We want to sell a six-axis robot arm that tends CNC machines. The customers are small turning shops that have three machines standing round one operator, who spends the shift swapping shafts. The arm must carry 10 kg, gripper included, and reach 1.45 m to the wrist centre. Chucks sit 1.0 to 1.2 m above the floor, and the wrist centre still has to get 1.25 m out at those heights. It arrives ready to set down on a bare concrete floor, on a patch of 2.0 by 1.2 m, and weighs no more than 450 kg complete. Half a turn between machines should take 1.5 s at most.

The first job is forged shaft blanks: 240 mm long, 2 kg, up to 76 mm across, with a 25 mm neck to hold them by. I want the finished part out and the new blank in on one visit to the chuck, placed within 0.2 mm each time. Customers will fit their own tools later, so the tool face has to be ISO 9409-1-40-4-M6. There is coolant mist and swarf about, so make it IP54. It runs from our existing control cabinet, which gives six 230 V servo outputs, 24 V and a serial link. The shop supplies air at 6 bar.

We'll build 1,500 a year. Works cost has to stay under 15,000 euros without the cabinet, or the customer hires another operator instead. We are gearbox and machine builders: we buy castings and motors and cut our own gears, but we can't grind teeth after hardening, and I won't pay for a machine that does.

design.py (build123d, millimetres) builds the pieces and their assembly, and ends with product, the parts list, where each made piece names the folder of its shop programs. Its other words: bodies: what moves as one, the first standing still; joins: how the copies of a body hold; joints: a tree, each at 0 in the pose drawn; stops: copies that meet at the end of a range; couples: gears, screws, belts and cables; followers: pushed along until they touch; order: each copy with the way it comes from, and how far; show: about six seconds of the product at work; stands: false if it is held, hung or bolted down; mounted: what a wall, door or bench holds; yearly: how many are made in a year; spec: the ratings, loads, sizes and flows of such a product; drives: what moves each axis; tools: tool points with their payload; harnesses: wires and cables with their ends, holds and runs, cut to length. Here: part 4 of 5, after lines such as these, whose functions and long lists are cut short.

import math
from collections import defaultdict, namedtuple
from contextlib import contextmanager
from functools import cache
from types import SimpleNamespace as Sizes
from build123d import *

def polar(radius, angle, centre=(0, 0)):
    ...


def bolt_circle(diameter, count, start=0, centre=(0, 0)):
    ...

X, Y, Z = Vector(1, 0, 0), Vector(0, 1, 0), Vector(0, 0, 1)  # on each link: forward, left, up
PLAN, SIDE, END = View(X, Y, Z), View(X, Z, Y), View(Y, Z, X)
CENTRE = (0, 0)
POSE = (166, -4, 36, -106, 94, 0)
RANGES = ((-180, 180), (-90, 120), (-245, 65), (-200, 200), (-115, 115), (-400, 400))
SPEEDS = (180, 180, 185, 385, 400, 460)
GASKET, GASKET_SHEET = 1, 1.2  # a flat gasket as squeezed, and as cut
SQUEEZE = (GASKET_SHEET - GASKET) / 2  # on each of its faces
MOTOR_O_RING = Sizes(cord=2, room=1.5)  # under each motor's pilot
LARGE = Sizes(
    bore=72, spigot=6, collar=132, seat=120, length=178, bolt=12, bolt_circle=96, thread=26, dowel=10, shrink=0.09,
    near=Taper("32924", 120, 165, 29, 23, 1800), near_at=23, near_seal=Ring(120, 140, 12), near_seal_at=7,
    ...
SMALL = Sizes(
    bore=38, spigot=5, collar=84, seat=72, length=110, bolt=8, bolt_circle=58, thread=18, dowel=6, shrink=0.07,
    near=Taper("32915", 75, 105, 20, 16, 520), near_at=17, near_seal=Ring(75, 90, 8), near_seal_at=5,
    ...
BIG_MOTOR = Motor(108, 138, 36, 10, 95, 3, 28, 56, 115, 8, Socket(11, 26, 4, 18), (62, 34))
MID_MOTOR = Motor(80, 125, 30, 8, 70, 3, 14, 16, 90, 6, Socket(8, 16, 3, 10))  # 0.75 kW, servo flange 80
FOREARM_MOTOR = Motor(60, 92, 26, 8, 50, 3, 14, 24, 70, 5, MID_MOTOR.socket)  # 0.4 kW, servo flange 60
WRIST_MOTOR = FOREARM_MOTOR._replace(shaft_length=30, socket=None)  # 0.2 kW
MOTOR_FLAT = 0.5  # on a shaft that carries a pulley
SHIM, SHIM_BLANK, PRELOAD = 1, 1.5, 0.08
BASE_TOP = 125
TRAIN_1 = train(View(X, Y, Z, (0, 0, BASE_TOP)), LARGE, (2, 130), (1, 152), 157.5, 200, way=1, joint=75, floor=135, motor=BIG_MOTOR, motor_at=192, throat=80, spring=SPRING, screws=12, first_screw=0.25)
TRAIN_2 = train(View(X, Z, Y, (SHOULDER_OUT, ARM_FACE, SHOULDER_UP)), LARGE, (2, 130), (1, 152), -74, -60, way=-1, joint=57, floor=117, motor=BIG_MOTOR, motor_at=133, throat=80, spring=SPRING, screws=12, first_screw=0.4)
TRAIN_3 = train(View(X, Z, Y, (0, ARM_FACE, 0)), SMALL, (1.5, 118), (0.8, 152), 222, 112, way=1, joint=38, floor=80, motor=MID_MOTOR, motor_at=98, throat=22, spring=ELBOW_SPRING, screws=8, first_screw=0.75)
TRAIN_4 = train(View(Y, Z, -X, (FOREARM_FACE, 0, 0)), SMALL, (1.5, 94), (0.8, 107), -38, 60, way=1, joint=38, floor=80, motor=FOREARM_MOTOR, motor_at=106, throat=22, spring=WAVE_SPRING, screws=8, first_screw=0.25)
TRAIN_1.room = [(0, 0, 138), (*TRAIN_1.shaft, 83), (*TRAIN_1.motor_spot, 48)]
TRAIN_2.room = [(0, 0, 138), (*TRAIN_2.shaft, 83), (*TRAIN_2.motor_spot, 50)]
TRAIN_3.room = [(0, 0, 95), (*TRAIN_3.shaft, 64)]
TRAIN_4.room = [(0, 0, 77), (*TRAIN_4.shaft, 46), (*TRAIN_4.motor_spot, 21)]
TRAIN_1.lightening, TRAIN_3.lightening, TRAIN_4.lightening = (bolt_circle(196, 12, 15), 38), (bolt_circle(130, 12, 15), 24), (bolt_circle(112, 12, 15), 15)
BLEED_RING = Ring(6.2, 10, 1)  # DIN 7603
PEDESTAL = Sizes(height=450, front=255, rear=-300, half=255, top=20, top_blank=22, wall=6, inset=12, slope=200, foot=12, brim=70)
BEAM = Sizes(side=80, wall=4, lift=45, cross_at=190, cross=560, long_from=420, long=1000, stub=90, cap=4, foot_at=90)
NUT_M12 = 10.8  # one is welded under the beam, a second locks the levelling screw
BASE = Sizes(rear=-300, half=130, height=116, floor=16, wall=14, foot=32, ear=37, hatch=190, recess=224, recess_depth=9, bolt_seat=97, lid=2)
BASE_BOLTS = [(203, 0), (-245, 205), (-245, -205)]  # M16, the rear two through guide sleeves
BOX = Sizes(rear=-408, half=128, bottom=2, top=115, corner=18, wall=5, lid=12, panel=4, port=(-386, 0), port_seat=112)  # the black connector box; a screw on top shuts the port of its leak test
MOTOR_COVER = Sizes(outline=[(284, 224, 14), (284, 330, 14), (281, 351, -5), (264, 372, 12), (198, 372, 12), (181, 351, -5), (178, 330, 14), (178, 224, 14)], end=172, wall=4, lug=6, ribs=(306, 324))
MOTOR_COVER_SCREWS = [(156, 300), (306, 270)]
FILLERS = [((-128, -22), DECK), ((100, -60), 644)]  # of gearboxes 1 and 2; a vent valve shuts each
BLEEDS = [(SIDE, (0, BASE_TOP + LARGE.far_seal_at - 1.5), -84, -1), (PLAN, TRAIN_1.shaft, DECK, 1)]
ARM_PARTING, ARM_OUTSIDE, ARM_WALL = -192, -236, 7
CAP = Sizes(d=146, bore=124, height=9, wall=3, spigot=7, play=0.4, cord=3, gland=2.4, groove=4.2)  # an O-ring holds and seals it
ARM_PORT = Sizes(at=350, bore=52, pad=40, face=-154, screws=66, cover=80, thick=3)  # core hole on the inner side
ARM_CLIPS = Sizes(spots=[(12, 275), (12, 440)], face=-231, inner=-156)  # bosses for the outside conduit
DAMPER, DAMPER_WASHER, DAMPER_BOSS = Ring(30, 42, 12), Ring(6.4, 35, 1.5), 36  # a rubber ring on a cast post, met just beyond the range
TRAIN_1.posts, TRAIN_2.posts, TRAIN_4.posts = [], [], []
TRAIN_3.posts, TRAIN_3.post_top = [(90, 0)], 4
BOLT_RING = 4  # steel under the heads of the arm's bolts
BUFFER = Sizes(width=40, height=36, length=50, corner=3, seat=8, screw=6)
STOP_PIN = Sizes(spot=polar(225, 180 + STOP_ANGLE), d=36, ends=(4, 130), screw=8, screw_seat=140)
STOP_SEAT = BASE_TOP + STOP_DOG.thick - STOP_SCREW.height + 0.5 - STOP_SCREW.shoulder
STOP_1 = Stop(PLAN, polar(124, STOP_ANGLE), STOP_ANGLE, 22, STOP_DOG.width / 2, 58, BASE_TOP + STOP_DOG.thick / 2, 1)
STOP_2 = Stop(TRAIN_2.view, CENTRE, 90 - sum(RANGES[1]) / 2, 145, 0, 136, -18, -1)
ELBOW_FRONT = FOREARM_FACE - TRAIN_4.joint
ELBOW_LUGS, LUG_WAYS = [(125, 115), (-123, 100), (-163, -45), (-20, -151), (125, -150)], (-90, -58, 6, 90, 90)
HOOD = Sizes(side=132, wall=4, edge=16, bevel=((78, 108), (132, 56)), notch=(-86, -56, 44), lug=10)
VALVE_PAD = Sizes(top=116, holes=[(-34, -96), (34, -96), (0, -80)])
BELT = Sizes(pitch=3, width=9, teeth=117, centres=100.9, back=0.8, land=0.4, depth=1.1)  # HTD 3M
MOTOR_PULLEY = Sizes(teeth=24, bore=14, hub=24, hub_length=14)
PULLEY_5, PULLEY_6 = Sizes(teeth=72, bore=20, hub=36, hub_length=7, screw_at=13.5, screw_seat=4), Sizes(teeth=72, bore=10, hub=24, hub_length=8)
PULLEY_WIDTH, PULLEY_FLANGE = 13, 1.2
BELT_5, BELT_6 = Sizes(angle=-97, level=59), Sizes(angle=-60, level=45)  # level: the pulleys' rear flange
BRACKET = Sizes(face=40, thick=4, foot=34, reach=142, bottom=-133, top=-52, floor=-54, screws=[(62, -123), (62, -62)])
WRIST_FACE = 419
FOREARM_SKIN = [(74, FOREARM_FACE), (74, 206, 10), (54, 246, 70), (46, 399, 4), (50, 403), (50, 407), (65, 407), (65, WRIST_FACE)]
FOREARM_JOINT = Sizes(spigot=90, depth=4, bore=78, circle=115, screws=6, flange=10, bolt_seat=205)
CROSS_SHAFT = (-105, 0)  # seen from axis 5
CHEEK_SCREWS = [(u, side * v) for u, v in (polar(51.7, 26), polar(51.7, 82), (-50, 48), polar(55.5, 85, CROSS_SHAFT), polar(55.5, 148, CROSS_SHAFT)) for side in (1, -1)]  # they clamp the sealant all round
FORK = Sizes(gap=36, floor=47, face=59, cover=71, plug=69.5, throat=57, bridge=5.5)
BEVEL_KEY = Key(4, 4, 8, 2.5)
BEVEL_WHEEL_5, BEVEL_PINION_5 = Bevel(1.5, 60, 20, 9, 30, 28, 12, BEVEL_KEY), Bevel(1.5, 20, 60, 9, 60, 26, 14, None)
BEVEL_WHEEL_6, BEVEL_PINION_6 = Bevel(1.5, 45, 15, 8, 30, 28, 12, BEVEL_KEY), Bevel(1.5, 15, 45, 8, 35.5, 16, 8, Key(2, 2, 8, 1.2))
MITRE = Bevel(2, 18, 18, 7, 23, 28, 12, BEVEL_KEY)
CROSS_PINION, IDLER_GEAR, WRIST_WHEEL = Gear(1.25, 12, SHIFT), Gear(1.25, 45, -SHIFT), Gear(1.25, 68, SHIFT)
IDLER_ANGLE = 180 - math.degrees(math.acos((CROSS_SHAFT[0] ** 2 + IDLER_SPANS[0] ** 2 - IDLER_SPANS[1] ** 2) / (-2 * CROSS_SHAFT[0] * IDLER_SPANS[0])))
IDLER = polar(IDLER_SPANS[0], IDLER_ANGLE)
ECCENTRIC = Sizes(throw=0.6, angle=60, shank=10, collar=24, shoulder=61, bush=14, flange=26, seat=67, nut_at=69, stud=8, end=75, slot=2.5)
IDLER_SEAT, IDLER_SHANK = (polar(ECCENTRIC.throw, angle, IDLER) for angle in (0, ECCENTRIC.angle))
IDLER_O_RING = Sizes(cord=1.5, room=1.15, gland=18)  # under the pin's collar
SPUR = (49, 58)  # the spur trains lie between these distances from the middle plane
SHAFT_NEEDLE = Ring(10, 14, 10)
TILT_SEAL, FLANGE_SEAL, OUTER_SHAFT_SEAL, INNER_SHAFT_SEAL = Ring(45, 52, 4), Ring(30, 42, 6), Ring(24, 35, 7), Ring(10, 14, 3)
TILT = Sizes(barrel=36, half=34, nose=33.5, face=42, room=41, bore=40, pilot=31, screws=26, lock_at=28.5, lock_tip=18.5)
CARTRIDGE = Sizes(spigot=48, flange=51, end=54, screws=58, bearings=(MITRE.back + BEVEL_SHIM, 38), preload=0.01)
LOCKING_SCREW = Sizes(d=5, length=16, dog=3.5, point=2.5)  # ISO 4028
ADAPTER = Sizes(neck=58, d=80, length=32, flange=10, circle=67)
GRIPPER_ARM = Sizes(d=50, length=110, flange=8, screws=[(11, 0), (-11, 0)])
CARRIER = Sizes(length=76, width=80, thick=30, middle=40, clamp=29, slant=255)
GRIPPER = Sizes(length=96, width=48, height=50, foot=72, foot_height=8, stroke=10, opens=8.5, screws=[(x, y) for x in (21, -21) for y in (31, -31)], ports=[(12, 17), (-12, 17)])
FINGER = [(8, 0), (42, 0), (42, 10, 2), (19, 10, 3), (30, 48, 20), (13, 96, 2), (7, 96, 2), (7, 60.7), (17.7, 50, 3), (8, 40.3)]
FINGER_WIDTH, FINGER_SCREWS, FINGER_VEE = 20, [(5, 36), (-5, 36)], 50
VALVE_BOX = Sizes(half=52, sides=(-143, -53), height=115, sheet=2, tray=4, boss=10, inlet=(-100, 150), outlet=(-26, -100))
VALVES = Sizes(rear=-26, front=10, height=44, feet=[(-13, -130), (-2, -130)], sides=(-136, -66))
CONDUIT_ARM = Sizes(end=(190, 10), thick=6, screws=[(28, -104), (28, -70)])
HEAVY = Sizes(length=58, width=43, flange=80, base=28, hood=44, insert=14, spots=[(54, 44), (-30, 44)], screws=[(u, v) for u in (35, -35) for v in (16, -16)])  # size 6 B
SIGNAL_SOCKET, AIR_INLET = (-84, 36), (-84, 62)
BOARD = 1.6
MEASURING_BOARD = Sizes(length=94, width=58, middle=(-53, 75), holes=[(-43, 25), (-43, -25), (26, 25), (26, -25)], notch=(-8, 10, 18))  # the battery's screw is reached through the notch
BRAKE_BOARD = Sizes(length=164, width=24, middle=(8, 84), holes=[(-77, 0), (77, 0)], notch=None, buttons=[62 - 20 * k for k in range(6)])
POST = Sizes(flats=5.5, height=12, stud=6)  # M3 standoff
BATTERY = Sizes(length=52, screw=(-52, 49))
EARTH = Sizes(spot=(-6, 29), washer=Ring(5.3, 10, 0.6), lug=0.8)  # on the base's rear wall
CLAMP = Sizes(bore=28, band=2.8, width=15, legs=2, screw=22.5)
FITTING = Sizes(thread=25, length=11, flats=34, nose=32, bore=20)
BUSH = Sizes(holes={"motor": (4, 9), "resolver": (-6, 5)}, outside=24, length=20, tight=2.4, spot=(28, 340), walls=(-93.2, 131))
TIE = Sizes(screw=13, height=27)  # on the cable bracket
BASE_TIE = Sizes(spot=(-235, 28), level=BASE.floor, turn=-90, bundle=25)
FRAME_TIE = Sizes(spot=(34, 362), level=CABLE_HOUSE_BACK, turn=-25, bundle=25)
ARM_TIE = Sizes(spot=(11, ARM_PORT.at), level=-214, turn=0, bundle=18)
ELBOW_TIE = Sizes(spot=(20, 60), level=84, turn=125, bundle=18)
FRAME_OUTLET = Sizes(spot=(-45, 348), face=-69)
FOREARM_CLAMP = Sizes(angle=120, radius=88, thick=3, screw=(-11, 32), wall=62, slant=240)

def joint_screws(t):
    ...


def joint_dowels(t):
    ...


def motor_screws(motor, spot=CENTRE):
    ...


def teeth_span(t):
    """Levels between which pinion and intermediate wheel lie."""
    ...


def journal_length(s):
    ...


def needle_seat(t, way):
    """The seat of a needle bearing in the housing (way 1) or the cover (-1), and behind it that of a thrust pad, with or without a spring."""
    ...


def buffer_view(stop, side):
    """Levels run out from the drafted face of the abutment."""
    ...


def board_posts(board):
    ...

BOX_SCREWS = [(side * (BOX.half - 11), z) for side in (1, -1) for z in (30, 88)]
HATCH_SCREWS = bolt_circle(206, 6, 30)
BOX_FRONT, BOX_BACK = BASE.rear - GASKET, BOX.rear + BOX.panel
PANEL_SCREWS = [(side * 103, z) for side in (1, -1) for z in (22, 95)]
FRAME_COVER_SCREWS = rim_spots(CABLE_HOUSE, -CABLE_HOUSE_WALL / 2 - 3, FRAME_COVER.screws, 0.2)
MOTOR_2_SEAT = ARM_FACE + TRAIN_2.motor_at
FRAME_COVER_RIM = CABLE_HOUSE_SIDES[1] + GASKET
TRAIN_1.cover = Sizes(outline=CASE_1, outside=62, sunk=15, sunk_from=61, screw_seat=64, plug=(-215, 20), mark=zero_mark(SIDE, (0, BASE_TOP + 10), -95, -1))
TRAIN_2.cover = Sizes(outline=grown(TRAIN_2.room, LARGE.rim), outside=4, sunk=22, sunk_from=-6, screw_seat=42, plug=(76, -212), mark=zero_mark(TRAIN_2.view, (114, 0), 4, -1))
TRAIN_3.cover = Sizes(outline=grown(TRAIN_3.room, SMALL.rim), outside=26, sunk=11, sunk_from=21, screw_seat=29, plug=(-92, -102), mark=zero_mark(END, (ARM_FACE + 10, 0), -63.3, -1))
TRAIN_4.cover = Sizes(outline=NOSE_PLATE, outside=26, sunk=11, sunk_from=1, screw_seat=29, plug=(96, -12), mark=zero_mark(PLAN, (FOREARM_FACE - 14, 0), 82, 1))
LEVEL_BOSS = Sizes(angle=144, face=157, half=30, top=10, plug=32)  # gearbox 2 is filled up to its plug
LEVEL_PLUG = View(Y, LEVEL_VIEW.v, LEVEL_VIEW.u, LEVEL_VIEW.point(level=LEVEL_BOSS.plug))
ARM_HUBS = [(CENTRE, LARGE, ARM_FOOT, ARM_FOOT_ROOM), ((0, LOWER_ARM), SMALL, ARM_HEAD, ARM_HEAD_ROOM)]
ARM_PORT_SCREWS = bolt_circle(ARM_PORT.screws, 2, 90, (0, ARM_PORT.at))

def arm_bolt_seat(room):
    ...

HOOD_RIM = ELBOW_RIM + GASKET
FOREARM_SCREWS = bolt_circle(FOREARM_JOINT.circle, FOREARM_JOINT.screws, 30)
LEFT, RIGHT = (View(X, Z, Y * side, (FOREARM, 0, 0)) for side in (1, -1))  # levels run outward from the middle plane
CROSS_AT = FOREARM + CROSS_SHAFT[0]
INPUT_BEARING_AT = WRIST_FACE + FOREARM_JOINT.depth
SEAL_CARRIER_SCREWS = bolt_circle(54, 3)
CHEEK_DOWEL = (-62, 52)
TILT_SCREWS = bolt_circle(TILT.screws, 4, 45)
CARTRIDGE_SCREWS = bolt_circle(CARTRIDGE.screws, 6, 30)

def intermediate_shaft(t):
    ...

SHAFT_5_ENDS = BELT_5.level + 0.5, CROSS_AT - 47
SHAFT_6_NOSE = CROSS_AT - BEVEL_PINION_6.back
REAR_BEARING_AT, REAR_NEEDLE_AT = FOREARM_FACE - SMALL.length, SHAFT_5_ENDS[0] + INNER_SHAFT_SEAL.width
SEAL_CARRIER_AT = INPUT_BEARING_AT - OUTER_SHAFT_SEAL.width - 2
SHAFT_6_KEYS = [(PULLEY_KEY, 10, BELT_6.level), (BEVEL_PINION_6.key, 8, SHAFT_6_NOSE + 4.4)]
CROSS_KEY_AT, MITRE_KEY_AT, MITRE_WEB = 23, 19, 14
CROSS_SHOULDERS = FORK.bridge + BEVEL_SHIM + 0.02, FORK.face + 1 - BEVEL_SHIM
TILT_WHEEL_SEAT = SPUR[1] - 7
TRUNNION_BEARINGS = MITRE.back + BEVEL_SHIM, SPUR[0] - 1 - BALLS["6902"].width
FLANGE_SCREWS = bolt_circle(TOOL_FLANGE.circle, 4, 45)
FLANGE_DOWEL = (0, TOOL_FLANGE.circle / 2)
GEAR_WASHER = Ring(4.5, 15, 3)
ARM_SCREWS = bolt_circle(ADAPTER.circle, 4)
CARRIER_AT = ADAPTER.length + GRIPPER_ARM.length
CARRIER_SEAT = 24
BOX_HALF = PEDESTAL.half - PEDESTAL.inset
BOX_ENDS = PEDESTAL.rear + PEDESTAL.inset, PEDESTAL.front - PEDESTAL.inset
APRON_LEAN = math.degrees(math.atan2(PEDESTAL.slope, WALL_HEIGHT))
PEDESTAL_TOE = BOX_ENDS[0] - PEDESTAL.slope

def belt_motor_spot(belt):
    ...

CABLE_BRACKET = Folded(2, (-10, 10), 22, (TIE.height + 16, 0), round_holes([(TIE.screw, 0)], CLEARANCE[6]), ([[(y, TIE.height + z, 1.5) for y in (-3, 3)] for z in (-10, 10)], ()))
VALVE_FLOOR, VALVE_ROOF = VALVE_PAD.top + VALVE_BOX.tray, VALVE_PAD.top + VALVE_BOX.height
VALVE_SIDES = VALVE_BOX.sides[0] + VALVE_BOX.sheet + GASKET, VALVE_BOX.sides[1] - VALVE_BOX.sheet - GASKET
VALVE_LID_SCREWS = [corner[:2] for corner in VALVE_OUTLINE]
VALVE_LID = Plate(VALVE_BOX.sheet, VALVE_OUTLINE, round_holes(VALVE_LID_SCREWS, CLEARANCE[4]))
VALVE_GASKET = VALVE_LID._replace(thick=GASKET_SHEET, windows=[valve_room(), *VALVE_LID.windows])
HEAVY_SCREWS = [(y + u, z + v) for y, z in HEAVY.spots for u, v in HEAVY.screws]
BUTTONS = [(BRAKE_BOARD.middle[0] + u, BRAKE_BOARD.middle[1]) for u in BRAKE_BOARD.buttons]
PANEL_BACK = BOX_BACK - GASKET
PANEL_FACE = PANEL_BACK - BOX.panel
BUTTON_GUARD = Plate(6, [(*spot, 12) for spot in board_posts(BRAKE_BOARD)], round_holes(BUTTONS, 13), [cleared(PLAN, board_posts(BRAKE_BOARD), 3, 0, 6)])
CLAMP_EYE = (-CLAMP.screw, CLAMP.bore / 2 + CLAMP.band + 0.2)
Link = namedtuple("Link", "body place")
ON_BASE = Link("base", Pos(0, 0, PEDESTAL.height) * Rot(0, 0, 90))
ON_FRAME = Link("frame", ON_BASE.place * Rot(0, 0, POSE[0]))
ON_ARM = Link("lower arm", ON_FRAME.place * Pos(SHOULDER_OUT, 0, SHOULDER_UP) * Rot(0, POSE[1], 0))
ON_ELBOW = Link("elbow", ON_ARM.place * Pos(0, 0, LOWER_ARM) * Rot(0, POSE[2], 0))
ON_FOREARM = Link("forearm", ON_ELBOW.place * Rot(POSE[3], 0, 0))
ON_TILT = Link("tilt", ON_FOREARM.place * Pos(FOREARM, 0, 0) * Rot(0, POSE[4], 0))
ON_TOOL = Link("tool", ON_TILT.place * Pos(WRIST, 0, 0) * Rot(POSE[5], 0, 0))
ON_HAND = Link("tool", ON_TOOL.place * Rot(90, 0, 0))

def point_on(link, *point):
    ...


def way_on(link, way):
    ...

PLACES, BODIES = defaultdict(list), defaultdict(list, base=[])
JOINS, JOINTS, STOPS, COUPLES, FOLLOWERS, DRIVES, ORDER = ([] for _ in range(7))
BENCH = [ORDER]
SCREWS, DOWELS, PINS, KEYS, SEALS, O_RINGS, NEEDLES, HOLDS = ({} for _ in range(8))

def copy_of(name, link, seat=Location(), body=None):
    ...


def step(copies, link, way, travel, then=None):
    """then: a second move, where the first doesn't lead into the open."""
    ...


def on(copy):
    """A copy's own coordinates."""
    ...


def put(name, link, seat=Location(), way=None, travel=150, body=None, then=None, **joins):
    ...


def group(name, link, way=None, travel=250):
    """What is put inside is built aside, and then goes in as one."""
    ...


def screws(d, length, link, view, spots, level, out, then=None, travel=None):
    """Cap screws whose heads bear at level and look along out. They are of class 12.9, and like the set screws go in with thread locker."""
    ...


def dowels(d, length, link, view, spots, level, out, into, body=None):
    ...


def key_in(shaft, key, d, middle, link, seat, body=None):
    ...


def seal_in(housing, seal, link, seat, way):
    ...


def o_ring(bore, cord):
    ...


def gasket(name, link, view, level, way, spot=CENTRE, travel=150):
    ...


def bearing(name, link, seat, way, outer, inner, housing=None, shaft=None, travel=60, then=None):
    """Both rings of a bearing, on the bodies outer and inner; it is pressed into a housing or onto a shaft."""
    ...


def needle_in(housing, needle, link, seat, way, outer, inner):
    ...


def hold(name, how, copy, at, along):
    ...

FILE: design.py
def cable_bracket(name, link, view, tie, out=1, lift=0):
    level = tie.level + out * lift
    seat = view.seat(tie.spot, level, out, tie.turn) * Pos(-TIE.screw, 0, 0)
    if tie is BASE_TIE:
        bracket = put("Cable bracket", link, seat, Z, 20, then=X * -150)
        screws(6, 20, link, view, [tie.spot], 7, -1)
        put("Nut M6", link, view.seat(tie.spot, level + CABLE_BRACKET.thick), Z, 20, then=X * -150)
    else:
        bracket = put("Cable bracket", link, seat, view.w * out)
        screws(6, 8, link, view, [tie.spot], level + out * CABLE_BRACKET.thick, out)
    hold(name, "tie", bracket, (-tie.bundle / 2, 0, TIE.height), Y)


def conduit_clamp(name, link, view, spot, level, out, turn, plate=0):
    """plate: the thickness of a bracket that has a nut behind it."""
    clamp = put("Conduit clamp", link, view.seat(spot, level, out, turn), view.w * out, 40)
    screws(6, 16 if plate > 4 else 12, link, view, [spot], level + out * CLAMP.legs, out)
    if plate:
        put("Nut M6", link, view.seat(spot, level - out * plate, -out), view.w * -out, 20)
    hold(name, "by", clamp, (CLAMP_EYE[0], 0, CLAMP_EYE[1]), Y)


def conduit_fitting(name, link, seat, wall=0):
    out = Plane(seat).z_dir
    hold(name, "by", put("Conduit fitting", link, seat, out, 40), (0, 0, FITTING.nose - 10), Z)
    if wall:
        put("Locknut M25", link, seat * PLAN.seat(level=-wall, way=-1), -out, 12, then=Y * 100)


def hinge(name, link, moves, at, axis, on=None, number=None):
    travel = {"range": [end - POSE[number - 1] for end in RANGES[number - 1]]} if number else {}
    JOINTS.append({"name": name, "type": "hinge", "on": on or link.body, "moves": moves, "at": point_on(link, at), "axis": way_on(link, axis), **travel})


def couple(follows, drive, ratio, between, **words):
    COUPLES.append({"follows": follows, "drive": drive, "ratio": ratio, "between": between, **words})


def meshed(turn, gear, direction, mate):
    """How a mate that lies in this direction is turned, so that its gap takes the gear's tooth."""
    return direction + 180 + (180 + (direction - turn) * gear.teeth) / mate.teeth


MOTOR_NAMES = {BIG_MOTOR: "Shoulder motor", MID_MOTOR: "Elbow motor", FOREARM_MOTOR: "Forearm motor", WRIST_MOTOR: "Wrist motor"}
# N m at the joint: the motor's rated and peak torque through the gearing. The drives of the wrist are held to what its payload needs;
# its brakes slip at 33, and the idler's bearing bears 85.
TORQUES = ((680, 1670), (680, 1670), (225, 600), (58, 150), (28, 40), (12, 20))


def motor_unit(number, motor, link, seat):
    parts = [copy_of(f"{MOTOR_NAMES[motor]} case", link, seat[0]), copy_of(f"{MOTOR_NAMES[motor]} rotor", link, seat[1], f"rotor {number}")]
    step(parts, link, None, 0)
    DRIVES.append({"joint": f"axis {number}", "by": parts, "rated": TORQUES[number - 1][0], "peak": TORQUES[number - 1][1], "speed": SPEEDS[number - 1], "brake": True})
    return parts


def gearbox(number, t, link, housing, output, turn, sense, plugs):
    """Builds one two-stage drive into its housing. turn: of the axle in the housing; sense: of the axle's turn against the joint's; plugs: where the motor's sockets lie."""
    s, view, out = t.stack, t.view, -t.view.w
    size, kind = ("Large", "Shoulder") if s is LARGE else ("Small", "Elbow" if t is TRAIN_3 else "Forearm")
    shaft_body, shaft_name, pad = f"shaft {number}", f"{size} intermediate shaft", "Thrust pad" if s is LARGE else "Small thrust pad"
    shaft_turn = meshed(turn, t.wheel, t.shaft_angle, t.pinion)

    def shaft_end(way, holder):
        seat, inward = needle_seat(t, way), view.w * -way
        if way == t.way:
            put(t.spring.name, link, view.seat(t.shaft, seat.bottom, -way), inward)
            put(pad, link, view.seat(t.shaft, seat.bottom - way * t.spring.fitted, -way), inward)
        else:
            put(pad, link, view.seat(t.shaft, seat.bottom, -way), inward, press=holder)
        needle_in(holder, s.needle, link, view.seat(t.shaft, seat.steps[0][1], -way), inward, link.body, shaft_body)

    def intermediate(way):
        with group(f"intermediate shaft {number}", link, way):
            seat = view.seat(t.shaft, teeth_span(t)[t.way < 0] - t.way * journal_length(s), t.way, shaft_turn)
            shoulder = intermediate_shaft(t).teeth[2]
            shaft = put(shaft_name, link, seat, body=shaft_body)
            key_in(shaft, s.step_key, s.needle.bore, shoulder + s.step_width / 2, link, seat, shaft_body)
            return shaft, put(f"{kind} intermediate wheel", link, seat * Pos(0, 0, shoulder), view.w * t.way, body=shaft_body, press=shaft)

    seal_in(housing, s.far_seal, link, view.seat(CENTRE, s.far_seal_at + s.far_seal.width, -1), out)
    shaft_end(1, housing)
    with group(f"axle {number}", link, out):
        seat = view.seat(turn=turn)
        hollow_axle = put(f"{size} axle", link, seat, body=output)
        key_in(hollow_axle, s.key, s.seat, s.wheel_at + s.wheel_width / 2, link, seat, output)
        wheel = put(f"{kind} output wheel", link, view.seat(CENTRE, s.wheel_at + s.wheel_width * (t.way < 0), t.way, turn), view.w, body=output, press=hollow_axle)
        dowels(s.dowel, 2 * s.dowel, link, view, [polar(s.bolt_circle / 2, turn)], s.dowel - s.spigot, -1, hollow_axle, output)
        far = bearing(f"Taper bearing {s.far.name}", link, view.seat(CENTRE, s.far_at + s.far.width, -1), view.w, link.body, output, housing, hollow_axle)
        if t.way > 0:  # the intermediate wheel lies between output wheel and cone: it is meshed from the side, and both go in together
            shaft, step_wheel = intermediate(view.point(polar(1, t.shaft_angle)) - view.origin)
    if t.way < 0:
        shaft, step_wheel = intermediate(out)
    near = bearing(f"Taper bearing {s.near.name}", link, view.seat(CENTRE, s.near_at), out, link.body, output, shaft=hollow_axle, travel=100)
    dowels(s.screw, 16, link, view, joint_dowels(t), t.joint + 9, -1, housing)
    with group(f"gear cover {number}", link, out):
        cover = put(f"Gear cover {number}", link, press=near[0])
        seal_in(cover, s.near_seal, link, view.seat(CENTRE, s.near_seal_at), view.w)
        put(f"{size} shim", link, view.seat(CENTRE, s.near_at - SHIM - PRELOAD / 2), view.w)
        shaft_end(-1, cover)
        put("Oil plug", link, view.seat(t.cover.plug, t.cover.outside + 2, -1), out, 40)
    screws(s.screw, 5 * round((t.joint - t.cover.screw_seat + 1.75 * s.screw) / 5), link, view, joint_screws(t), t.cover.screw_seat, -1)
    ring = o_ring(t.motor.pilot - 2 * MOTOR_O_RING.cord, MOTOR_O_RING.cord)
    put(ring, link, view.seat(t.motor_spot, t.motor_at - t.motor.nose - MOTOR_O_RING.room / 2), view.w, 60)
    with group(f"motor {number}", link, view.w, 100):
        rotor_turn = meshed(shaft_turn, t.step, t.motor_angle, t.motor_pinion)
        _, rotor = motor_unit(number, t.motor, link, [view.seat(t.motor_spot, t.motor_at, 1, angle) for angle in (plugs, rotor_turn)])
        seat, socket = view.seat(t.motor_spot, t.motor_at - t.motor.shaft_length, -1, rotor_turn), t.motor.socket
        pinion = put(f"{size} motor pinion", link, seat, out, body=f"rotor {number}", glue=rotor)
        PINS[pin := f"Spring pin {socket.pin}x{t.motor.shaft}"] = socket.pin, t.motor.shaft
        put(pin, link, seat * END.seat((0, -socket.pin_at), -t.motor.shaft / 2), Plane(seat).x_dir, 40, f"rotor {number}", press=rotor)
    screws(t.motor.bolt, 2 * t.motor.flange, link, view, motor_screws(t.motor, t.motor_spot), t.motor_at + t.motor.flange, 1)
    for spot in t.posts:
        put("Damper", link, view.seat(spot, t.post_top), out, 50)
        put("Damper washer", link, view.seat(spot, t.post_top, -1), out, 50)
        screws(6, 12, link, view, [spot], t.post_top - DAMPER_WASHER.width, -1)
    hinge(shaft_body, link, shaft_body, view.point(t.shaft, s.wheel_at), view.w)
    hinge(f"rotor {number}", link, f"rotor {number}", view.point(t.motor_spot, t.motor_at), view.w)
    couple(shaft_body, f"axis {number}", -sense * t.wheel.teeth / t.pinion.teeth, [shaft, wheel])
    couple(f"rotor {number}", shaft_body, -t.step.teeth / t.motor_pinion.teeth, [pinion, step_wheel])


def pedestal():
    link, floor = ON_BASE, PEDESTAL.foot - PEDESTAL.height
    foot = put("Pedestal foot", link, Pos(0, 0, -PEDESTAL.height))
    sides = [put("Pedestal side", link, SIDE.seat((0, floor), y, -1), Z, weld=foot) for y in (BOX_HALF, PEDESTAL.wall - BOX_HALF)]
    walls = [
        put("Pedestal front", link, END.seat((0, floor), BOX_ENDS[1] - 10 - PEDESTAL.wall), X, weld=foot),
        put("Pedestal apron", link, Pos(PEDESTAL_TOE + 18, 0, floor) * Rot(0, APRON_LEAN, 0) * END.seat(level=-PEDESTAL.wall), -X, 300, weld=foot),
    ]
    top = put("Pedestal top", link, Pos(0, 0, -PEDESTAL.top), Z)
    JOINS.extend([one, other, "weld"] for one in sides for other in walls)
    JOINS.extend([top, other, "weld"] for other in (*sides, *walls))
    height, half = BEAM.lift + BEAM.side / 2 - PEDESTAL.height, BEAM.side / 2

    def beam(name, length, start, way, onto, capped=True):
        seat = Plane((*start, height), x_dir=Z.cross(way), z_dir=way).location
        copy = put(name, link, seat, way, weld=onto)
        if capped:
            put("Beam cap", link, seat * Pos(0, 0, length), way, weld=copy)
        if name in ("Cross beam", "Long beam"):
            put("Nut M12", link, seat * SIDE.seat((0, length - BEAM.foot_at), -half, -1), -Z, 20, weld=copy)
            put("Nut M12", link, seat * SIDE.seat((0, length - BEAM.foot_at), -half - NUT_M12, -1), -Z, 20)
            put("Levelling screw", link, seat * Pos(0, 7.5 - half - BEAM.lift, length - BEAM.foot_at) * Rot(90, 0, 0), -Z, 60)
        return copy

    left = beam("Cross beam", BEAM.cross, (BEAM.cross_at, BOX_HALF), Y, sides[0])
    beam("Beam stub", BEAM.stub, (BEAM.cross_at + half, BOX_HALF + BEAM.cross - half - 8), X, left)
    stub = beam("Beam stub", BEAM.stub, (BEAM.cross_at, -BOX_HALF), -Y, sides[1], capped=False)
    aside = -BOX_HALF - BEAM.stub - half
    long = beam("Long beam", BEAM.long, (BEAM.long_from, aside), -X, stub)
    put("Beam cap", link, END.seat((aside, height), BEAM.long_from), X, weld=long)
    beam("Cross beam", BEAM.cross, (BEAM.cross_at, aside - half), -Y, long)
    for bolt in BASE_BOLTS[1:]:
        put("Guide sleeve", link, PLAN.seat(bolt, -4), Z)


def buffers(stop, link):
    copies = []
    for side in (-1, 1):
        view = buffer_view(stop, side)
        copies.append(put("Buffer", link, view.seat(), view.w, 10, then=stop.view.w * stop.out * 80))
        screws(BUFFER.screw, 20, link, view, [CENTRE], BUFFER.seat, 1, stop.view.w * stop.out * 80, BUFFER.length + 15)
    return copies


def swinging_stop():
    link, stop = ON_BASE, STOP_1
    blocks = buffers(stop, link)
    dog = put("Stop dog", link, PLAN.seat(stop.pivot, BASE_TOP, turn=stop.middle), Z, 60, "stop dog")
    put("Shoulder screw", link, PLAN.seat(stop.pivot, STOP_SEAT), Z, 100)
    hinge("stop dog", link, "stop dog", PLAN.point(stop.pivot, BASE_TOP), Z)
    JOINTS[-1]["range"] = [-stop.swing, stop.swing]
    STOPS.extend({"joint": "stop dog", "at": at, "between": [dog, block]} for at, block in zip(JOINTS[-1]["range"], blocks))
    FOLLOWERS.append({"joint": "stop dog", "between": [dog, "Stop pin-1"], "pushed": True})

def shoulder():
    with group("shoulder on its base", ON_BASE, Z):
        frame = put("Frame", ON_FRAME)
        gearbox(1, TRAIN_1, ON_FRAME, frame, "base", -POSE[0], -1, 0)
        gearbox(2, TRAIN_2, ON_FRAME, frame, "lower arm", -POSE[1], 1, 90)
        put("Stop pin", ON_FRAME, TRAIN_1.view.seat(STOP_PIN.spot), -Z)
        screws(STOP_PIN.screw, 25, ON_FRAME, TRAIN_1.view, [STOP_PIN.spot], STOP_PIN.screw_seat, 1)
        buffers(STOP_2, ON_FRAME)
        put("Oil plug", ON_FRAME, LEVEL_PLUG.seat(level=LEVEL_BOSS.face), LEVEL_PLUG.w, 40)
        step([copy_of("Vent valve", ON_FRAME, PLAN.seat(*filler)) for filler in FILLERS], ON_FRAME, Z, 40)
        for view, spot, level, out in BLEEDS:
            put("Sealing ring", ON_FRAME, view.seat(spot, level, out), view.w * out, 20, then=Y * -300)
            screws(6, 8, ON_FRAME, view, [spot], level + out * BLEED_RING.width, out, Y * -300)
        with group("base", ON_BASE, -Z):
            put("Base", ON_BASE)
            swinging_stop()
        screws(LARGE.bolt, 40, ON_BASE, PLAN, bolt_circle(LARGE.bolt_circle, 8, 22.5), BASE.bolt_seat, -1)
        base_hatch()
    for bolt in BASE_BOLTS:
        screws(16, 55, ON_BASE, PLAN, [bolt], BASE.foot, 1, PLAN.point(bolt))


def spur_turns(wheel_turn, side):
    """side: both covers are alike, so the idler stands above the line on the right (1) and below it on the left."""
    idler = meshed(wheel_turn, WRIST_WHEEL, side * IDLER_ANGLE, IDLER_GEAR)
    onward = math.degrees(math.atan2(CROSS_SHAFT[1] - IDLER[1], CROSS_SHAFT[0] - IDLER[0]))
    return idler, meshed(idler, IDLER_GEAR, side * onward, CROSS_PINION)


ROLL_TURN = 180 - POSE[5] + 180 / MITRE.teeth - POSE[4]
SHAFT_5_TURN = 3 * (180 - spur_turns(-POSE[4], -1)[1]) + 180 / BEVEL_PINION_5.teeth
SHAFT_6_TURN = 180 - 3 * (180 - spur_turns(ROLL_TURN, 1)[1]) - 180 / BEVEL_PINION_6.teeth
# Whole teeth are taken off, so that the pulleys' screws face the open side of the elbow.
SHAFT_5_TURN, SHAFT_6_TURN = SHAFT_5_TURN % (360 / BEVEL_PINION_5.teeth) - 36, SHAFT_6_TURN % (360 / BEVEL_PINION_6.teeth) + 144


def mitre_on(shaft, shim, link, seat, body):
    inward = -Plane(seat).z_dir
    put(shim, link, seat * Pos(0, 0, MITRE.back), inward, 40, body)
    key_in(shaft, BEVEL_KEY, MITRE.bore, MITRE_KEY_AT, link, seat, body)
    gear = put("Mitre gear", link, seat, inward, 40, body, press=shaft)
    put("Gear washer", link, seat * Pos(0, 0, MITRE_WEB - GEAR_WASHER.width), inward, 40, body)
    screws(4, 10, Link(body, link.place * seat), PLAN, [CENTRE], MITRE_WEB - GEAR_WASHER.width, -1)
    return gear


def bearing_pair(name, between, link, view, levels, inner):
    """Two bearings, pushed into a housing from either end, with a spacer between them."""
    first = bearing(name, link, view.seat(level=levels[0]), -view.w, "tilt", inner)
    put(between, link, view.seat(level=levels[1], way=-1), view.w, 60, inner)
    return first[1], bearing(name, link, view.seat(level=levels[1]), view.w, "tilt", inner)[1]


def tilt_unit():
    link, spin = ON_TILT, END.seat(turn=POSE[5])
    body = put("Tilt body", link)
    dowels(4, 8, link, SIDE, [(0, -TILT.screws / 2)], TILT.pilot - 5, 1, body)
    with group("flange cartridge", link, X):
        cartridge = put("Bearing cartridge", link, END.seat())
        rings = bearing_pair("Bearing 7905", "Flange spacer", link, END, CARTRIDGE.bearings, "tool")
        seal_in(cartridge, FLANGE_SEAL, link, END.seat(level=CARTRIDGE.end, way=-1), X)
        flange = put("Tool flange", link, spin, X, body="tool")
        JOINS.extend([ring, flange, "press"] for ring in rings)
        mitre = mitre_on(flange, "Flange shim", link, spin, "tool")
    screws(4, 16, link, END, CARTRIDGE_SCREWS, CARTRIDGE.flange, 1)
    return mitre


def wrist_shafts():
    link, outer_seat, inner_seat = ON_FOREARM, END.seat(turn=SHAFT_5_TURN - POSE[3] // 18 * 18), END.seat(turn=SHAFT_6_TURN - POSE[3] // 24 * 24)
    outer = put("Outer wrist shaft", link, outer_seat, body="drive shaft 5")
    carrier = put("Seal carrier", link, END.seat(), X)
    seal_in(carrier, OUTER_SHAFT_SEAL, link, END.seat(level=SEAL_CARRIER_AT + 1.5), X)
    bearing("Bearing 6004", link, END.seat(level=INPUT_BEARING_AT), X, "forearm", "drive shaft 5", shaft=outer)
    apex = Pos(0, 0, CROSS_AT) * Rot(180, 0, 0)
    pinion_5 = put("Bevel pinion 5", link, outer_seat * apex, X, body="drive shaft 5", press=outer)
    for holder, level, way in ((outer, REAR_NEEDLE_AT, -X), (pinion_5, SHAFT_5_ENDS[1], X)):
        needle_in(holder, SHAFT_NEEDLE, link, END.seat(level=level), way, "drive shaft 5", "drive shaft 6")
    seal_in(outer, INNER_SHAFT_SEAL, link._replace(body="drive shaft 5"), END.seat(level=SHAFT_5_ENDS[0]), -X)
    with group("inner wrist shaft", link, X, 500):
        inner = put("Inner wrist shaft", link, inner_seat, body="drive shaft 6")
        put("Thrust washer", link, END.seat(level=SHAFT_6_NOSE - 1.5), X, body="drive shaft 6")
        key_in(inner, *SHAFT_6_KEYS[1], link, inner_seat, "drive shaft 6")
        pinion_6 = put("Bevel pinion 6", link, inner_seat * apex, X, body="drive shaft 6", press=inner)
    return {5: (outer, outer_seat, pinion_5), 6: (inner, inner_seat, pinion_6)}


def cheek_train(number, view, housing, wheel, wheel_turn, wheel_joint, bevel_pinion):
    link, out, (idler_turn, cross_turn) = ON_FOREARM, view.w, spur_turns(wheel_turn, -view.w.Y)
    idler_at, pin_at, bush_at = ((u, -out.Y * v) for u, v in (IDLER, IDLER_SHANK, IDLER_SEAT))
    cross, idler, drive = f"cross shaft {number}", f"idler {number}", f"drive shaft {number}"
    inner = bearing("Bearing 688", link, view.seat(CROSS_SHAFT, FORK.bridge, -1), out, "forearm", cross, housing, travel=100)[1]
    with group(cross, link, out):
        seat = view.seat(CROSS_SHAFT, turn=cross_turn)
        shaft = put("Cross shaft", link, seat, body=cross, press=inner)
        key_in(shaft, BEVEL_KEY, 12, CROSS_KEY_AT, link, seat, cross)
        bevel = put(f"Bevel wheel {number}", link, seat, -out, body=cross, press=shaft)
        for level, way in zip(CROSS_SHOULDERS, (-1, 1)):
            put("Cross shaft shim", link, view.seat(CROSS_SHAFT, level, way), out * way, 30, cross)
    dowels(4, 10, link, view, [CHEEK_DOWEL, (CHEEK_DOWEL[0], -CHEEK_DOWEL[1])], FORK.face - 6, 1, housing)
    with group(f"wrist cover {number}", link, out):
        cover = put("Wrist cover", link, view.seat())
        bearing("Bearing 608", link, view.seat(CROSS_SHAFT, FORK.face + 1), -out, "forearm", cross, cover)
        put("Oil plug", link, view.seat(level=FORK.plug), out, 40)
        put("Idler bush", link, view.seat(bush_at, ECCENTRIC.nut_at, -1, 180 + out.Y * ECCENTRIC.angle), out, 30)
        put(o_ring(ECCENTRIC.bush, IDLER_O_RING.cord), link, view.seat(bush_at, ECCENTRIC.shoulder + IDLER_O_RING.room / 2), -out, 30)
        with group(idler, link, -out):
            idler_wheel = put("Idler wheel", link, view.seat(idler_at, turn=idler_turn), body=idler)
            rings = bearing("Bearing 16004", link, view.seat(idler_at, SPUR[0] + 1), out, idler, "forearm", idler_wheel)
            put("Idler pin", link, view.seat(pin_at, turn=-out.Y * ECCENTRIC.angle), out, glue=rings[1])
        put("Thin nut M8", link, view.seat(pin_at, ECCENTRIC.nut_at), out, 30)
    screws(4, 12, link, view, CHEEK_SCREWS, FORK.face + 4, 1)
    hinge(idler, link, idler, view.point(idler_at, SPUR[0]), Y)
    hinge(cross, link, cross, view.point(CROSS_SHAFT, SPUR[0]), Y)
    hinge(drive, link, drive, END.point(level=WRIST_FACE), X)
    couple(idler, wheel_joint, -WRIST_WHEEL.teeth / IDLER_GEAR.teeth, [idler_wheel, wheel])
    couple(cross, idler, -IDLER_GEAR.teeth / CROSS_PINION.teeth, [shaft, idler_wheel])
    couple(drive, cross, out.Y * BEVEL_WHEEL_5.teeth / BEVEL_WHEEL_5.mate, [bevel_pinion, bevel])


def wrist():
    link = ON_FOREARM
    housing = put("Wrist housing", link)
    put("Wrist damper", link, LEFT.seat(level=-5), X, glue=housing)
    for view in (LEFT, RIGHT):
        seal_in(housing, TILT_SEAL, link, view.seat(level=FORK.gap), view.w)
        bearing("Bearing 71809", link, view.seat(level=FORK.floor, way=-1), view.w, "forearm", "tilt", housing)
    with group("wrist shafts", link, -X):
        shafts = wrist_shafts()
    screws(4, 16, link, END, SEAL_CARRIER_SCREWS, SEAL_CARRIER_AT, -1)
    with group("tilt body", link, X):
        flange_mitre = tilt_unit()
    # The trunnion is pressed in against an anvil that reaches the tilt body through the other bearing; then the gap for the shim is measured.
    with group("trunnion", link, -Y):
        trunnion = put("Trunnion", link, RIGHT.seat(turn=180 - POSE[4]), body="tilt", press="Tilt body-1")
        inner = bearing_pair("Bearing 6902", "Roll spacer", link, RIGHT, TRUNNION_BEARINGS, "roll wheel")
        roll_wheel = put("Roll wheel", link, RIGHT.seat(turn=ROLL_TURN), -Y, body="roll wheel")
        JOINS.extend([ring, roll_wheel, "press"] for ring in inner)
        roll_mitre = mitre_on(roll_wheel, "Roll shim", link, RIGHT.seat(turn=ROLL_TURN), "roll wheel")
    put("Locking screw", ON_TILT, END.seat((-TILT.lock_at, 0), -TILT.lock_tip - LOCKING_SCREW.length, -1), -X, 30)
    put("Tilt shim", link, LEFT.seat(level=FORK.floor), Y, body="tilt")
    tilt_wheel = put("Tilt wheel", link, LEFT.seat(turn=-POSE[4]), Y, body="tilt")
    screws(5, 30, ON_TILT, SIDE, TILT_SCREWS, TILT_WHEEL_SEAT, 1)
    hinge("roll wheel", link, "roll wheel", RIGHT.point(level=FORK.gap), Y, on="tilt")
    couple("roll wheel", "axis 6", 1, [roll_mitre, flange_mitre])
    cheek_train(5, LEFT, housing, tilt_wheel, -POSE[4], "axis 5", shafts[5][2])
    cheek_train(6, RIGHT, housing, roll_wheel, ROLL_TURN, "roll wheel", shafts[6][2])
    return shafts


def pulley_on(name, pulley, link, seat, way, body):
    copy = put(name, link, seat, way, 45, body, then=None if pulley is MOTOR_PULLEY else END.point(polar(200, -90 - POSE[3])))
    middle = PULLEY_WIDTH + pulley.hub_length / 2
    if pulley is PULLEY_5:
        screws(3, 12, on(copy), SIDE, [(pulley.screw_at, middle)], pulley.screw_seat, 1)
        JOINS.append([copy, "Outer wrist shaft-1", "clamp"])
    else:
        put("Set screw", link, seat * SIDE.seat((0, middle), pulley.bore / 2 + 5 - MOTOR_FLAT * (pulley is MOTOR_PULLEY)), Plane(seat).y_dir, 12, body)
    return copy


def belt_drives(shafts):
    """The outer shaft slides in its rear bearing: with the pulleys off, the wrist draws out forward as one unit."""
    link = ON_ELBOW
    bearing("Bearing 6004", link, END.seat(level=REAR_BEARING_AT), -X, "forearm", "drive shaft 5", "Small axle-1", None, 105, Y * 20 + Z * -200)
    (_, outer_seat, _), (inner, inner_seat, _) = shafts[5], shafts[6]
    driven = {5: pulley_on("Pulley 5", PULLEY_5, ON_FOREARM, outer_seat * Pos(0, 0, BELT_5.level), -X, "drive shaft 5")}
    put("Thrust washer", link, END.seat(level=SHAFT_5_ENDS[0] - 1.5), -X, 40, "drive shaft 6")
    key_in(inner, *SHAFT_6_KEYS[0], ON_FOREARM, inner_seat, "drive shaft 6")
    driven[6] = pulley_on("Pulley 6", PULLEY_6, ON_FOREARM, inner_seat * Pos(0, 0, BELT_6.level + PULLEY_WIDTH) * Rot(180, 0, 0), -X, "drive shaft 6")
    with group("wrist motors", link, Y):
        put("Motor bracket", link, SIDE.seat((BRACKET.face, 0), BRACKET.floor))
        for number, belt, way in ((5, BELT_5, -1), (6, BELT_6, 1)):
            spot, rotor = belt_motor_spot(belt), f"rotor {number}"
            with group(f"motor {number}", link, -X):
                motor_unit(number, WRIST_MOTOR, link, [END.seat(spot, BRACKET.face, -1, turn) for turn in (90, 90 * way)])
                driver = pulley_on("Motor pulley", MOTOR_PULLEY, link, END.seat(spot, belt.level + PULLEY_WIDTH * (way < 0), way), X, rotor)
            DRIVES[-1]["with"] = f"axis {number - 1}"
            screws(WRIST_MOTOR.bolt, 20, link, END, motor_screws(WRIST_MOTOR, spot), BRACKET.face - WRIST_MOTOR.flange, -1)
            step([copy_of("Nut M5", link, END.seat(hole, BRACKET.face + BRACKET.thick)) for hole in motor_screws(WRIST_MOTOR, spot)], link, X, 20)
            hinge(rotor, link, rotor, END.point(spot, BRACKET.face), X)
            COUPLES.append({"follows": rotor, "drive": f"drive shaft {number}", "between": [driver, driven[number]], "belt": f"Timing belt-{number - 4}"})
    screws(6, 12, link, SIDE, BRACKET.screws, BRACKET.floor + BRACKET.thick, 1)
    # The belts are endless: they are laid over the pulleys' free ends while the motors are loose, and then drawn tight
    for belt in (BELT_5, BELT_6):
        BENCH[-1].append({"put": [copy_of("Timing belt", link, END.seat(level=belt.level + (PULLEY_WIDTH - BELT.width) / 2, turn=belt.angle))], "in_place": "wound"})


BRACKET_SEAT = FOREARM_SKIN[-2][1] - FOREARM_CLAMP.thick


def upper_arm():
    link = ON_ELBOW
    with group("upper arm", link, Y):
        housing = put("Elbow housing", link)
        gearbox(4, TRAIN_4, link, housing, "forearm", POSE[3], -1, 90)
        put("Standoff M6x60", link, END.seat(ELBOW_TIE.spot, ELBOW_TIE.level, -1), -X)
        cable_bracket("elbow", link, END, ELBOW_TIE, -1, 60)
        gearbox(3, TRAIN_3, link, housing, "lower arm", POSE[2], -1, 90)
        put("Forearm", ON_FOREARM, END.seat(), X)
        screws(SMALL.bolt, 25, ON_FOREARM, END, bolt_circle(SMALL.bolt_circle, 8, 22.5), FOREARM_JOINT.bolt_seat, 1)
        with group("wrist", ON_FOREARM, X, 450):
            shafts = wrist()
        put("Forearm bracket", ON_FOREARM, END.seat(polar(FOREARM_CLAMP.radius, FOREARM_CLAMP.angle), FOREARM_SKIN[-2][1], -1, FOREARM_CLAMP.angle + 180), END.point(polar(1, FOREARM_CLAMP.angle)))
        for spot in FOREARM_SCREWS:
            screws(6, 25, ON_FOREARM, END, [spot], BRACKET_SEAT if spot in FOREARM_SCREWS[1:3] else FOREARM_SKIN[-2][1], -1, END.point(spot) * 3)
        belt_drives(shafts)


def arm_bolts(ring, hub, length):
    spot, stack, _, hollow = hub
    put(ring, ON_ARM, SIDE.seat(spot, arm_bolt_seat(hollow), -1), -Y)
    screws(stack.bolt, length, ON_ARM, SIDE, bolt_circle(stack.bolt_circle, 8, 22.5, spot), arm_bolt_seat(hollow) - BOLT_RING, -1)


def double_gripper():
    link = ON_TOOL
    dowels(6, 12, link, END, [FLANGE_DOWEL], -6, 1, "Tool flange-1")
    put("Gripper adapter", link, END.seat(), X)
    screws(6, 20, link, END, FLANGE_SCREWS, 11, 1)
    link = ON_HAND
    put("Gripper arm", link, END.seat(level=ADAPTER.length), X)
    screws(6, 16, link, END, ARM_SCREWS, ADAPTER.length + GRIPPER_ARM.flange, 1)
    put("Gripper carrier", link, Pos(CARRIER_AT, 0, 0), X)
    screws(6, 35, link, END, GRIPPER_ARM.screws, CARRIER_AT + CARRIER_SEAT, 1)
    conduit_clamp("gripper", link, SIDE, (CARRIER_AT + CARRIER.clamp, 0), CARRIER.width / 2, 1, CARRIER.slant)
    opened = {}
    for number, turn in ((1, Location()), (2, Rot(180, 0, 0) * Rot(0, 0, -90))):
        hand = Link("tool", link.place * Pos(CARRIER_AT + CARRIER.middle, 0, 0) * turn * Pos(0, 0, CARRIER.thick / 2))
        sides = [Link(f"jaw {number}{letter}", hand.place * Rot(0, 0, angle)) for letter, angle in (("a", 0), ("b", 180))]
        body, jaws = copy_of("Gripper body", hand), [copy_of("Gripper jaw", side) for side in sides]
        step([body, *jaws], hand, Z, 60)
        screws(6, 20, hand, PLAN, GRIPPER.screws, GRIPPER.foot_height, 1)
        step([copy_of("Push-in fitting", hand, END.seat(port, GRIPPER.width / 2)) for port in GRIPPER.ports], hand, X, 30)
        for side, jaw in zip(sides, jaws):
            put("Finger", side, Pos(0, 0, GRIPPER.height + 10), Z, 60)
            screws(4, 16, side, PLAN, FINGER_SCREWS, GRIPPER.height + 10 + FINGER[2][1], 1)
            JOINTS.append({"name": side.body, "type": "slide", "on": "tool", "moves": side.body, "at": point_on(side, 0, 20, GRIPPER.height - 10), "axis": way_on(side, Y), "range": [GRIPPER.opens - GRIPPER.stroke, GRIPPER.opens]})
            DRIVES.append({"joint": side.body, "by": [body, jaw], "rated": 330, "peak": 400, "speed": 100})
            opened |= {copy: way_on(side, Y * GRIPPER.opens) for copy in BODIES[side.body] if number == 1}
    put("Shaft blank", link, Pos(CARRIER_AT + CARRIER.middle, 0, GRIP_HEIGHT) * END.seat(), Z, 100)
    ORDER[-1]["aside"] = opened


GRIP_HEIGHT = CARRIER.thick / 2 + GRIPPER.height + 10 + FINGER_VEE


def base_hatch():
    cable_bracket("base", ON_BASE, PLAN, BASE_TIE)
    gasket("Hatch gasket", ON_BASE, PLAN, BASE.recess_depth, -1)
    put("Base hatch", ON_BASE, PLAN.seat(level=BASE.recess_depth - GASKET, way=-1), -Z)
    screws(5, 10, ON_BASE, PLAN, HATCH_SCREWS, BASE.recess_depth - GASKET - BASE.lid, -1)


def measuring_unit():
    link, posts = ON_BASE, board_posts(MEASURING_BOARD)
    with group("battery", link, -X):
        clamp = put("Conduit clamp", link, END.seat(BATTERY.screw, BASE.rear, -1, 90))
        put("Battery pack", on(clamp), SIDE.seat(CLAMP_EYE, -BATTERY.length / 2), Y, 60, clamp=clamp)
    screws(6, 12, link, END, [BATTERY.screw], BASE.rear - CLAMP.legs, -1)
    step([copy_of("Standoff M3x12", link, END.seat(spot, BASE.rear, -1)) for spot in posts], link, -X, 40)
    put("Measurement board", link, END.seat(MEASURING_BOARD.middle, BASE.rear - POST.height, -1), -X)
    screws(3, 6, link, END, posts, BASE.rear - POST.height - BOARD, -1)
    put("Earth washer", link, END.seat(EARTH.spot, BASE.rear, -1), -X, 40)
    put("Earth screw", link, END.seat(EARTH.spot, BASE.rear - EARTH.washer.width - EARTH.lug, -1), -X, 40)


def connector_box():
    link, posts = ON_BASE, board_posts(BRAKE_BOARD)
    put("Connector box gasket", link, END.seat(level=BOX_FRONT - SQUEEZE), -X)
    with group("connector box", link, -X):
        with group("connector panel", link):
            put("Connector panel", link, END.seat(level=PANEL_FACE))
            gasket("Panel gasket", link, END, PANEL_BACK, 1)
            for spot in HEAVY.spots:
                step([copy_of(f"Heavy-duty {half}", link, END.seat(spot, PANEL_FACE, -1)) for half in ("socket", "plug")], link, -X, 100)
            screws(4, 8, link, END, HEAVY_SCREWS, PANEL_FACE - 4, -1)
            for name, spot in (("Signal socket", SIGNAL_SOCKET), ("Air inlet", AIR_INLET)):
                put(name, link, END.seat(spot, PANEL_FACE, -1, 30), -X)
                put("Locknut M14", link, END.seat(spot, PANEL_BACK, 1, 30), X)
            step([copy_of("Spacer M3x12", link, END.seat(spot, PANEL_BACK)) for spot in posts], link, X, 40)
            put("Button guard", link, END.seat(level=PANEL_FACE - BUTTON_GUARD.thick), Z, 40)
            screws(3, 16, link, END, posts, PANEL_FACE - BUTTON_GUARD.thick, -1)
            with group("brake release unit", link, X):
                board = put("Brake release board", link, END.seat(BRAKE_BOARD.middle, PANEL_BACK + POST.height + BOARD, -1))
                for spot in BUTTONS:
                    put("Brake button", link, END.seat(spot, PANEL_BACK + POST.height, -1), -X, solder=board)
            screws(3, 6, link, END, posts, PANEL_BACK + POST.height + BOARD, 1)
        put("Connector box", link, way=X)
        screws(4, 12, link, END, PANEL_SCREWS, PANEL_FACE, -1)
        screws(4, 8, link, PLAN, [BOX.port], BOX.port_seat, 1)
    screws(6, 100, link, END, BOX_SCREWS, BOX_BACK + 16, -1)
    put("Signal plug", link, END.seat(SIGNAL_SOCKET, PANEL_FACE, -1), -X)


def dress_pack():
    """What carries the air and signal lines along the outside to the gripper."""
    cable_bracket("frame", ON_FRAME, SIDE, FRAME_TIE)
    for number, x, side in zip((1, 2), BUSH.walls, (-1, 1)):
        bush = put("Cable bush", ON_FRAME, END.seat(BUSH.spot, x, side, 90 - 90 * side), X * side, 25, then=Y * 250, press="Frame-1")
        for name, (offset, _) in BUSH.holes.items():
            hold(f"{name} bush {number}", "by", bush, (offset, 0, -BUSH.length / 2), Z)
    conduit_fitting("outlet", ON_FRAME, SIDE.seat(FRAME_OUTLET.spot, FRAME_OUTLET.face, -1))
    for name, spot in zip(("arm low", "arm high"), ARM_CLIPS.spots):
        put("Standoff M6x15", ON_ARM, SIDE.seat(spot, ARM_CLIPS.face, -1), -Y)
        conduit_clamp(name, ON_ARM, SIDE, spot, ARM_CLIPS.face - 15, -1, 0)
    link = ON_ELBOW
    with group("valve box", link, Z):
        put("Valve tray", link)
        conduit_fitting("valve inlet", link, END.seat(VALVE_BOX.inlet, VALVE_BOX.half), VALVE_BOX.tray)
        put("Valve terminal", link, way=-Y)
        screws(4, 10, link, PLAN, VALVES.feet, VALVE_PAD.top, -1)
    screws(8, 16, link, PLAN, VALVE_PAD.holes[:2], VALVE_FLOOR, 1, Y * 100)
    conduit_fitting("valve outlet", link, PLAN.seat(VALVE_BOX.outlet, VALVE_ROOF, 1, 30), VALVE_BOX.tray)
    put("Conduit bar", link, PLAN.seat(level=VALVE_ROOF), Z)
    screws(6, 16, link, PLAN, CONDUIT_ARM.screws, VALVE_ROOF + CONDUIT_ARM.thick, 1)
    for spot in CONDUIT_ARM.screws:
        put("Nut M6", link, PLAN.seat(spot, VALVE_ROOF - VALVE_BOX.tray, -1), -Z, 12, then=Y * 100)
    conduit_clamp("bar", link, PLAN, CONDUIT_ARM.end, VALVE_ROOF + CONDUIT_ARM.thick, 1, -60, CONDUIT_ARM.thick)
    conduit_clamp("forearm", on("Forearm bracket-1"), END, FOREARM_CLAMP.screw, 0, -1, FOREARM_CLAMP.slant, FOREARM_CLAMP.thick)


def covers():
    put("Frame gasket", ON_FRAME, SIDE.seat(level=FRAME_COVER_RIM + SQUEEZE, way=-1), Y)
    put("Frame cover", ON_FRAME, way=Y)
    screws(6, 20, ON_FRAME, SIDE, FRAME_COVER_SCREWS, FRAME_COVER_RIM + 9, 1)
    put("Motor cover", ON_FRAME, way=Y, travel=250)
    screws(6, 16, ON_FRAME, SIDE, MOTOR_COVER_SCREWS, MOTOR_2_SEAT + MOTOR_COVER.lug, 1)
    gasket("Arm port gasket", ON_ARM, SIDE, ARM_PORT.face, 1, (0, ARM_PORT.at), 80)
    put("Arm port cover", ON_ARM, SIDE.seat((0, ARM_PORT.at), ARM_PORT.face + GASKET), Y, 80)
    screws(5, 12, ON_ARM, SIDE, ARM_PORT_SCREWS, ARM_PORT.face + GASKET + ARM_PORT.thick, 1)
    for number, (spot, *_) in enumerate(ARM_HUBS, 2):
        with group(f"cap of axis {number}", ON_ARM, -Y, 50):
            cap = put("Arm cap", ON_ARM, SIDE.seat(spot, ARM_OUTSIDE, -1))
            ring = put(o_ring(CAP.bore - CAP.gland - CAP.cord, CAP.cord), on(cap), Pos(0, 0, CAP.cord / 2 - CAP.groove), -Z, 20, press=cap)
            JOINS.append([ring, "Lower arm-1", "press"])
    put("Elbow gasket", ON_ELBOW, SIDE.seat(level=HOOD_RIM + SQUEEZE, way=-1), Y, 250)
    put("Nose gasket", ON_ELBOW, END.seat(level=ELBOW_FRONT - GASKET - SQUEEZE), Y, 250, glue="Gear cover 4-1")
    put("Elbow cover", ON_ELBOW, way=Y, travel=250)
    screws(6, 25, ON_ELBOW, SIDE, ELBOW_LUGS, HOOD_RIM + HOOD.lug, 1)
    for y, out in zip(VALVE_SIDES, (-1, 1)):
        for name, plate, gap in (("Valve gasket", VALVE_GASKET, -SQUEEZE), ("Valve lid", VALVE_LID, GASKET)):
            put(name, ON_ELBOW, SIDE.seat(level=y + out * gap + plate.thick * (out > 0), way=-1), Y * out, 5, then=X * -150)
        screws(4, 12, ON_ELBOW, SIDE, VALVE_LID_SCREWS, y + out * (GASKET + VALVE_BOX.sheet), out)


for number, (link, parent, axis) in enumerate(((ON_FRAME, ON_BASE, Z), (ON_ARM, ON_FRAME, Y), (ON_ELBOW, ON_ARM, Y), (ON_FOREARM, ON_ELBOW, X), (ON_TILT, ON_FOREARM, Y), (ON_TOOL, ON_TILT, X)), 1):
    hinge(f"axis {number}", link, link.body, Vector(), axis, parent.body, number)
pedestal()
shoulder()
with group("lower arm", ON_ARM, -Y):
    put("Lower arm", ON_ARM)
    cable_bracket("arm", ON_ARM, SIDE, ARM_TIE)
    step([copy_of("Blanking screw", ON_ARM, SIDE.seat(spot, ARM_CLIPS.inner - 1.5)) for spot in ARM_CLIPS.spots], ON_ARM, Y, 30)
arm_bolts("Large bolt ring", ARM_HUBS[0], 35)
upper_arm()
arm_bolts("Small bolt ring", ARM_HUBS[1], 25)
measuring_unit()
dress_pack()
double_gripper()
connector_box()
covers()


# ================================================================ wiring
# The drives, the two-channel stop circuit and its contactors stand in the controller's cabinet; a stop cuts the drives and the release line.
# Rails, all from the cabinet:
#   six three-phase drive outputs, 230 V: 7 A (17 peak) for motors 1 and 2, 3 A (8) for motor 3, 1.6 A (4.5) for motors 4 to 6; power plug, robot harness
#   brakes, 24 V 2.3 A: control plug; RELEASE lifts all six through the diodes of the brake release board; +24VB feeds its six buttons
#   measurement, 24 V 0.1 A with the serial link: signal plug, signal link; the board makes 5 V and 3 V, and excites and reads the six resolvers
#   turn counters, 3.6 V from the battery pack when the cabinet is off: it feeds controller and exciter, which then read the resolvers in pulses
#   tool, 24 V 0.2 A, four valve coils, four switches, and air at 6 bar: control plug and air inlet, robot harness, valve terminal, gripper lines

MOTOR_WIRES = [("1.5", 7, 0.5)] * 2 + [("0.75", 3, 0.4)] + [("0.5", 1.6, 0.3)] * 3  # mm2, amps, brake amps
LINK_NETS = ("+24V", "GND", "SDI_P", "SDI_N", "SDO_P", "SDO_N")
USER_NETS = ("+24VT", "0VT", "GRIP1", "LOOSE1", "GRIP2", "LOOSE2", "OPEN1", "SHUT1", "OPEN2", "SHUT2")
BRAKE_NETS = ("+24VB", "RELEASE", "0VB", "0VB", *(net for n in range(1, 7) for net in (f"BRAKE{n}", "0VB")))
COLOURS = ("brown", "blue", "white", "green", "yellow", "grey", "pink", "red", "black", "violet")
CONDUIT = "conduit 20"


def resolver_nets(n):
    return ("EXC", "GND", f"X{n}", "VREF", f"Y{n}", "VREF")
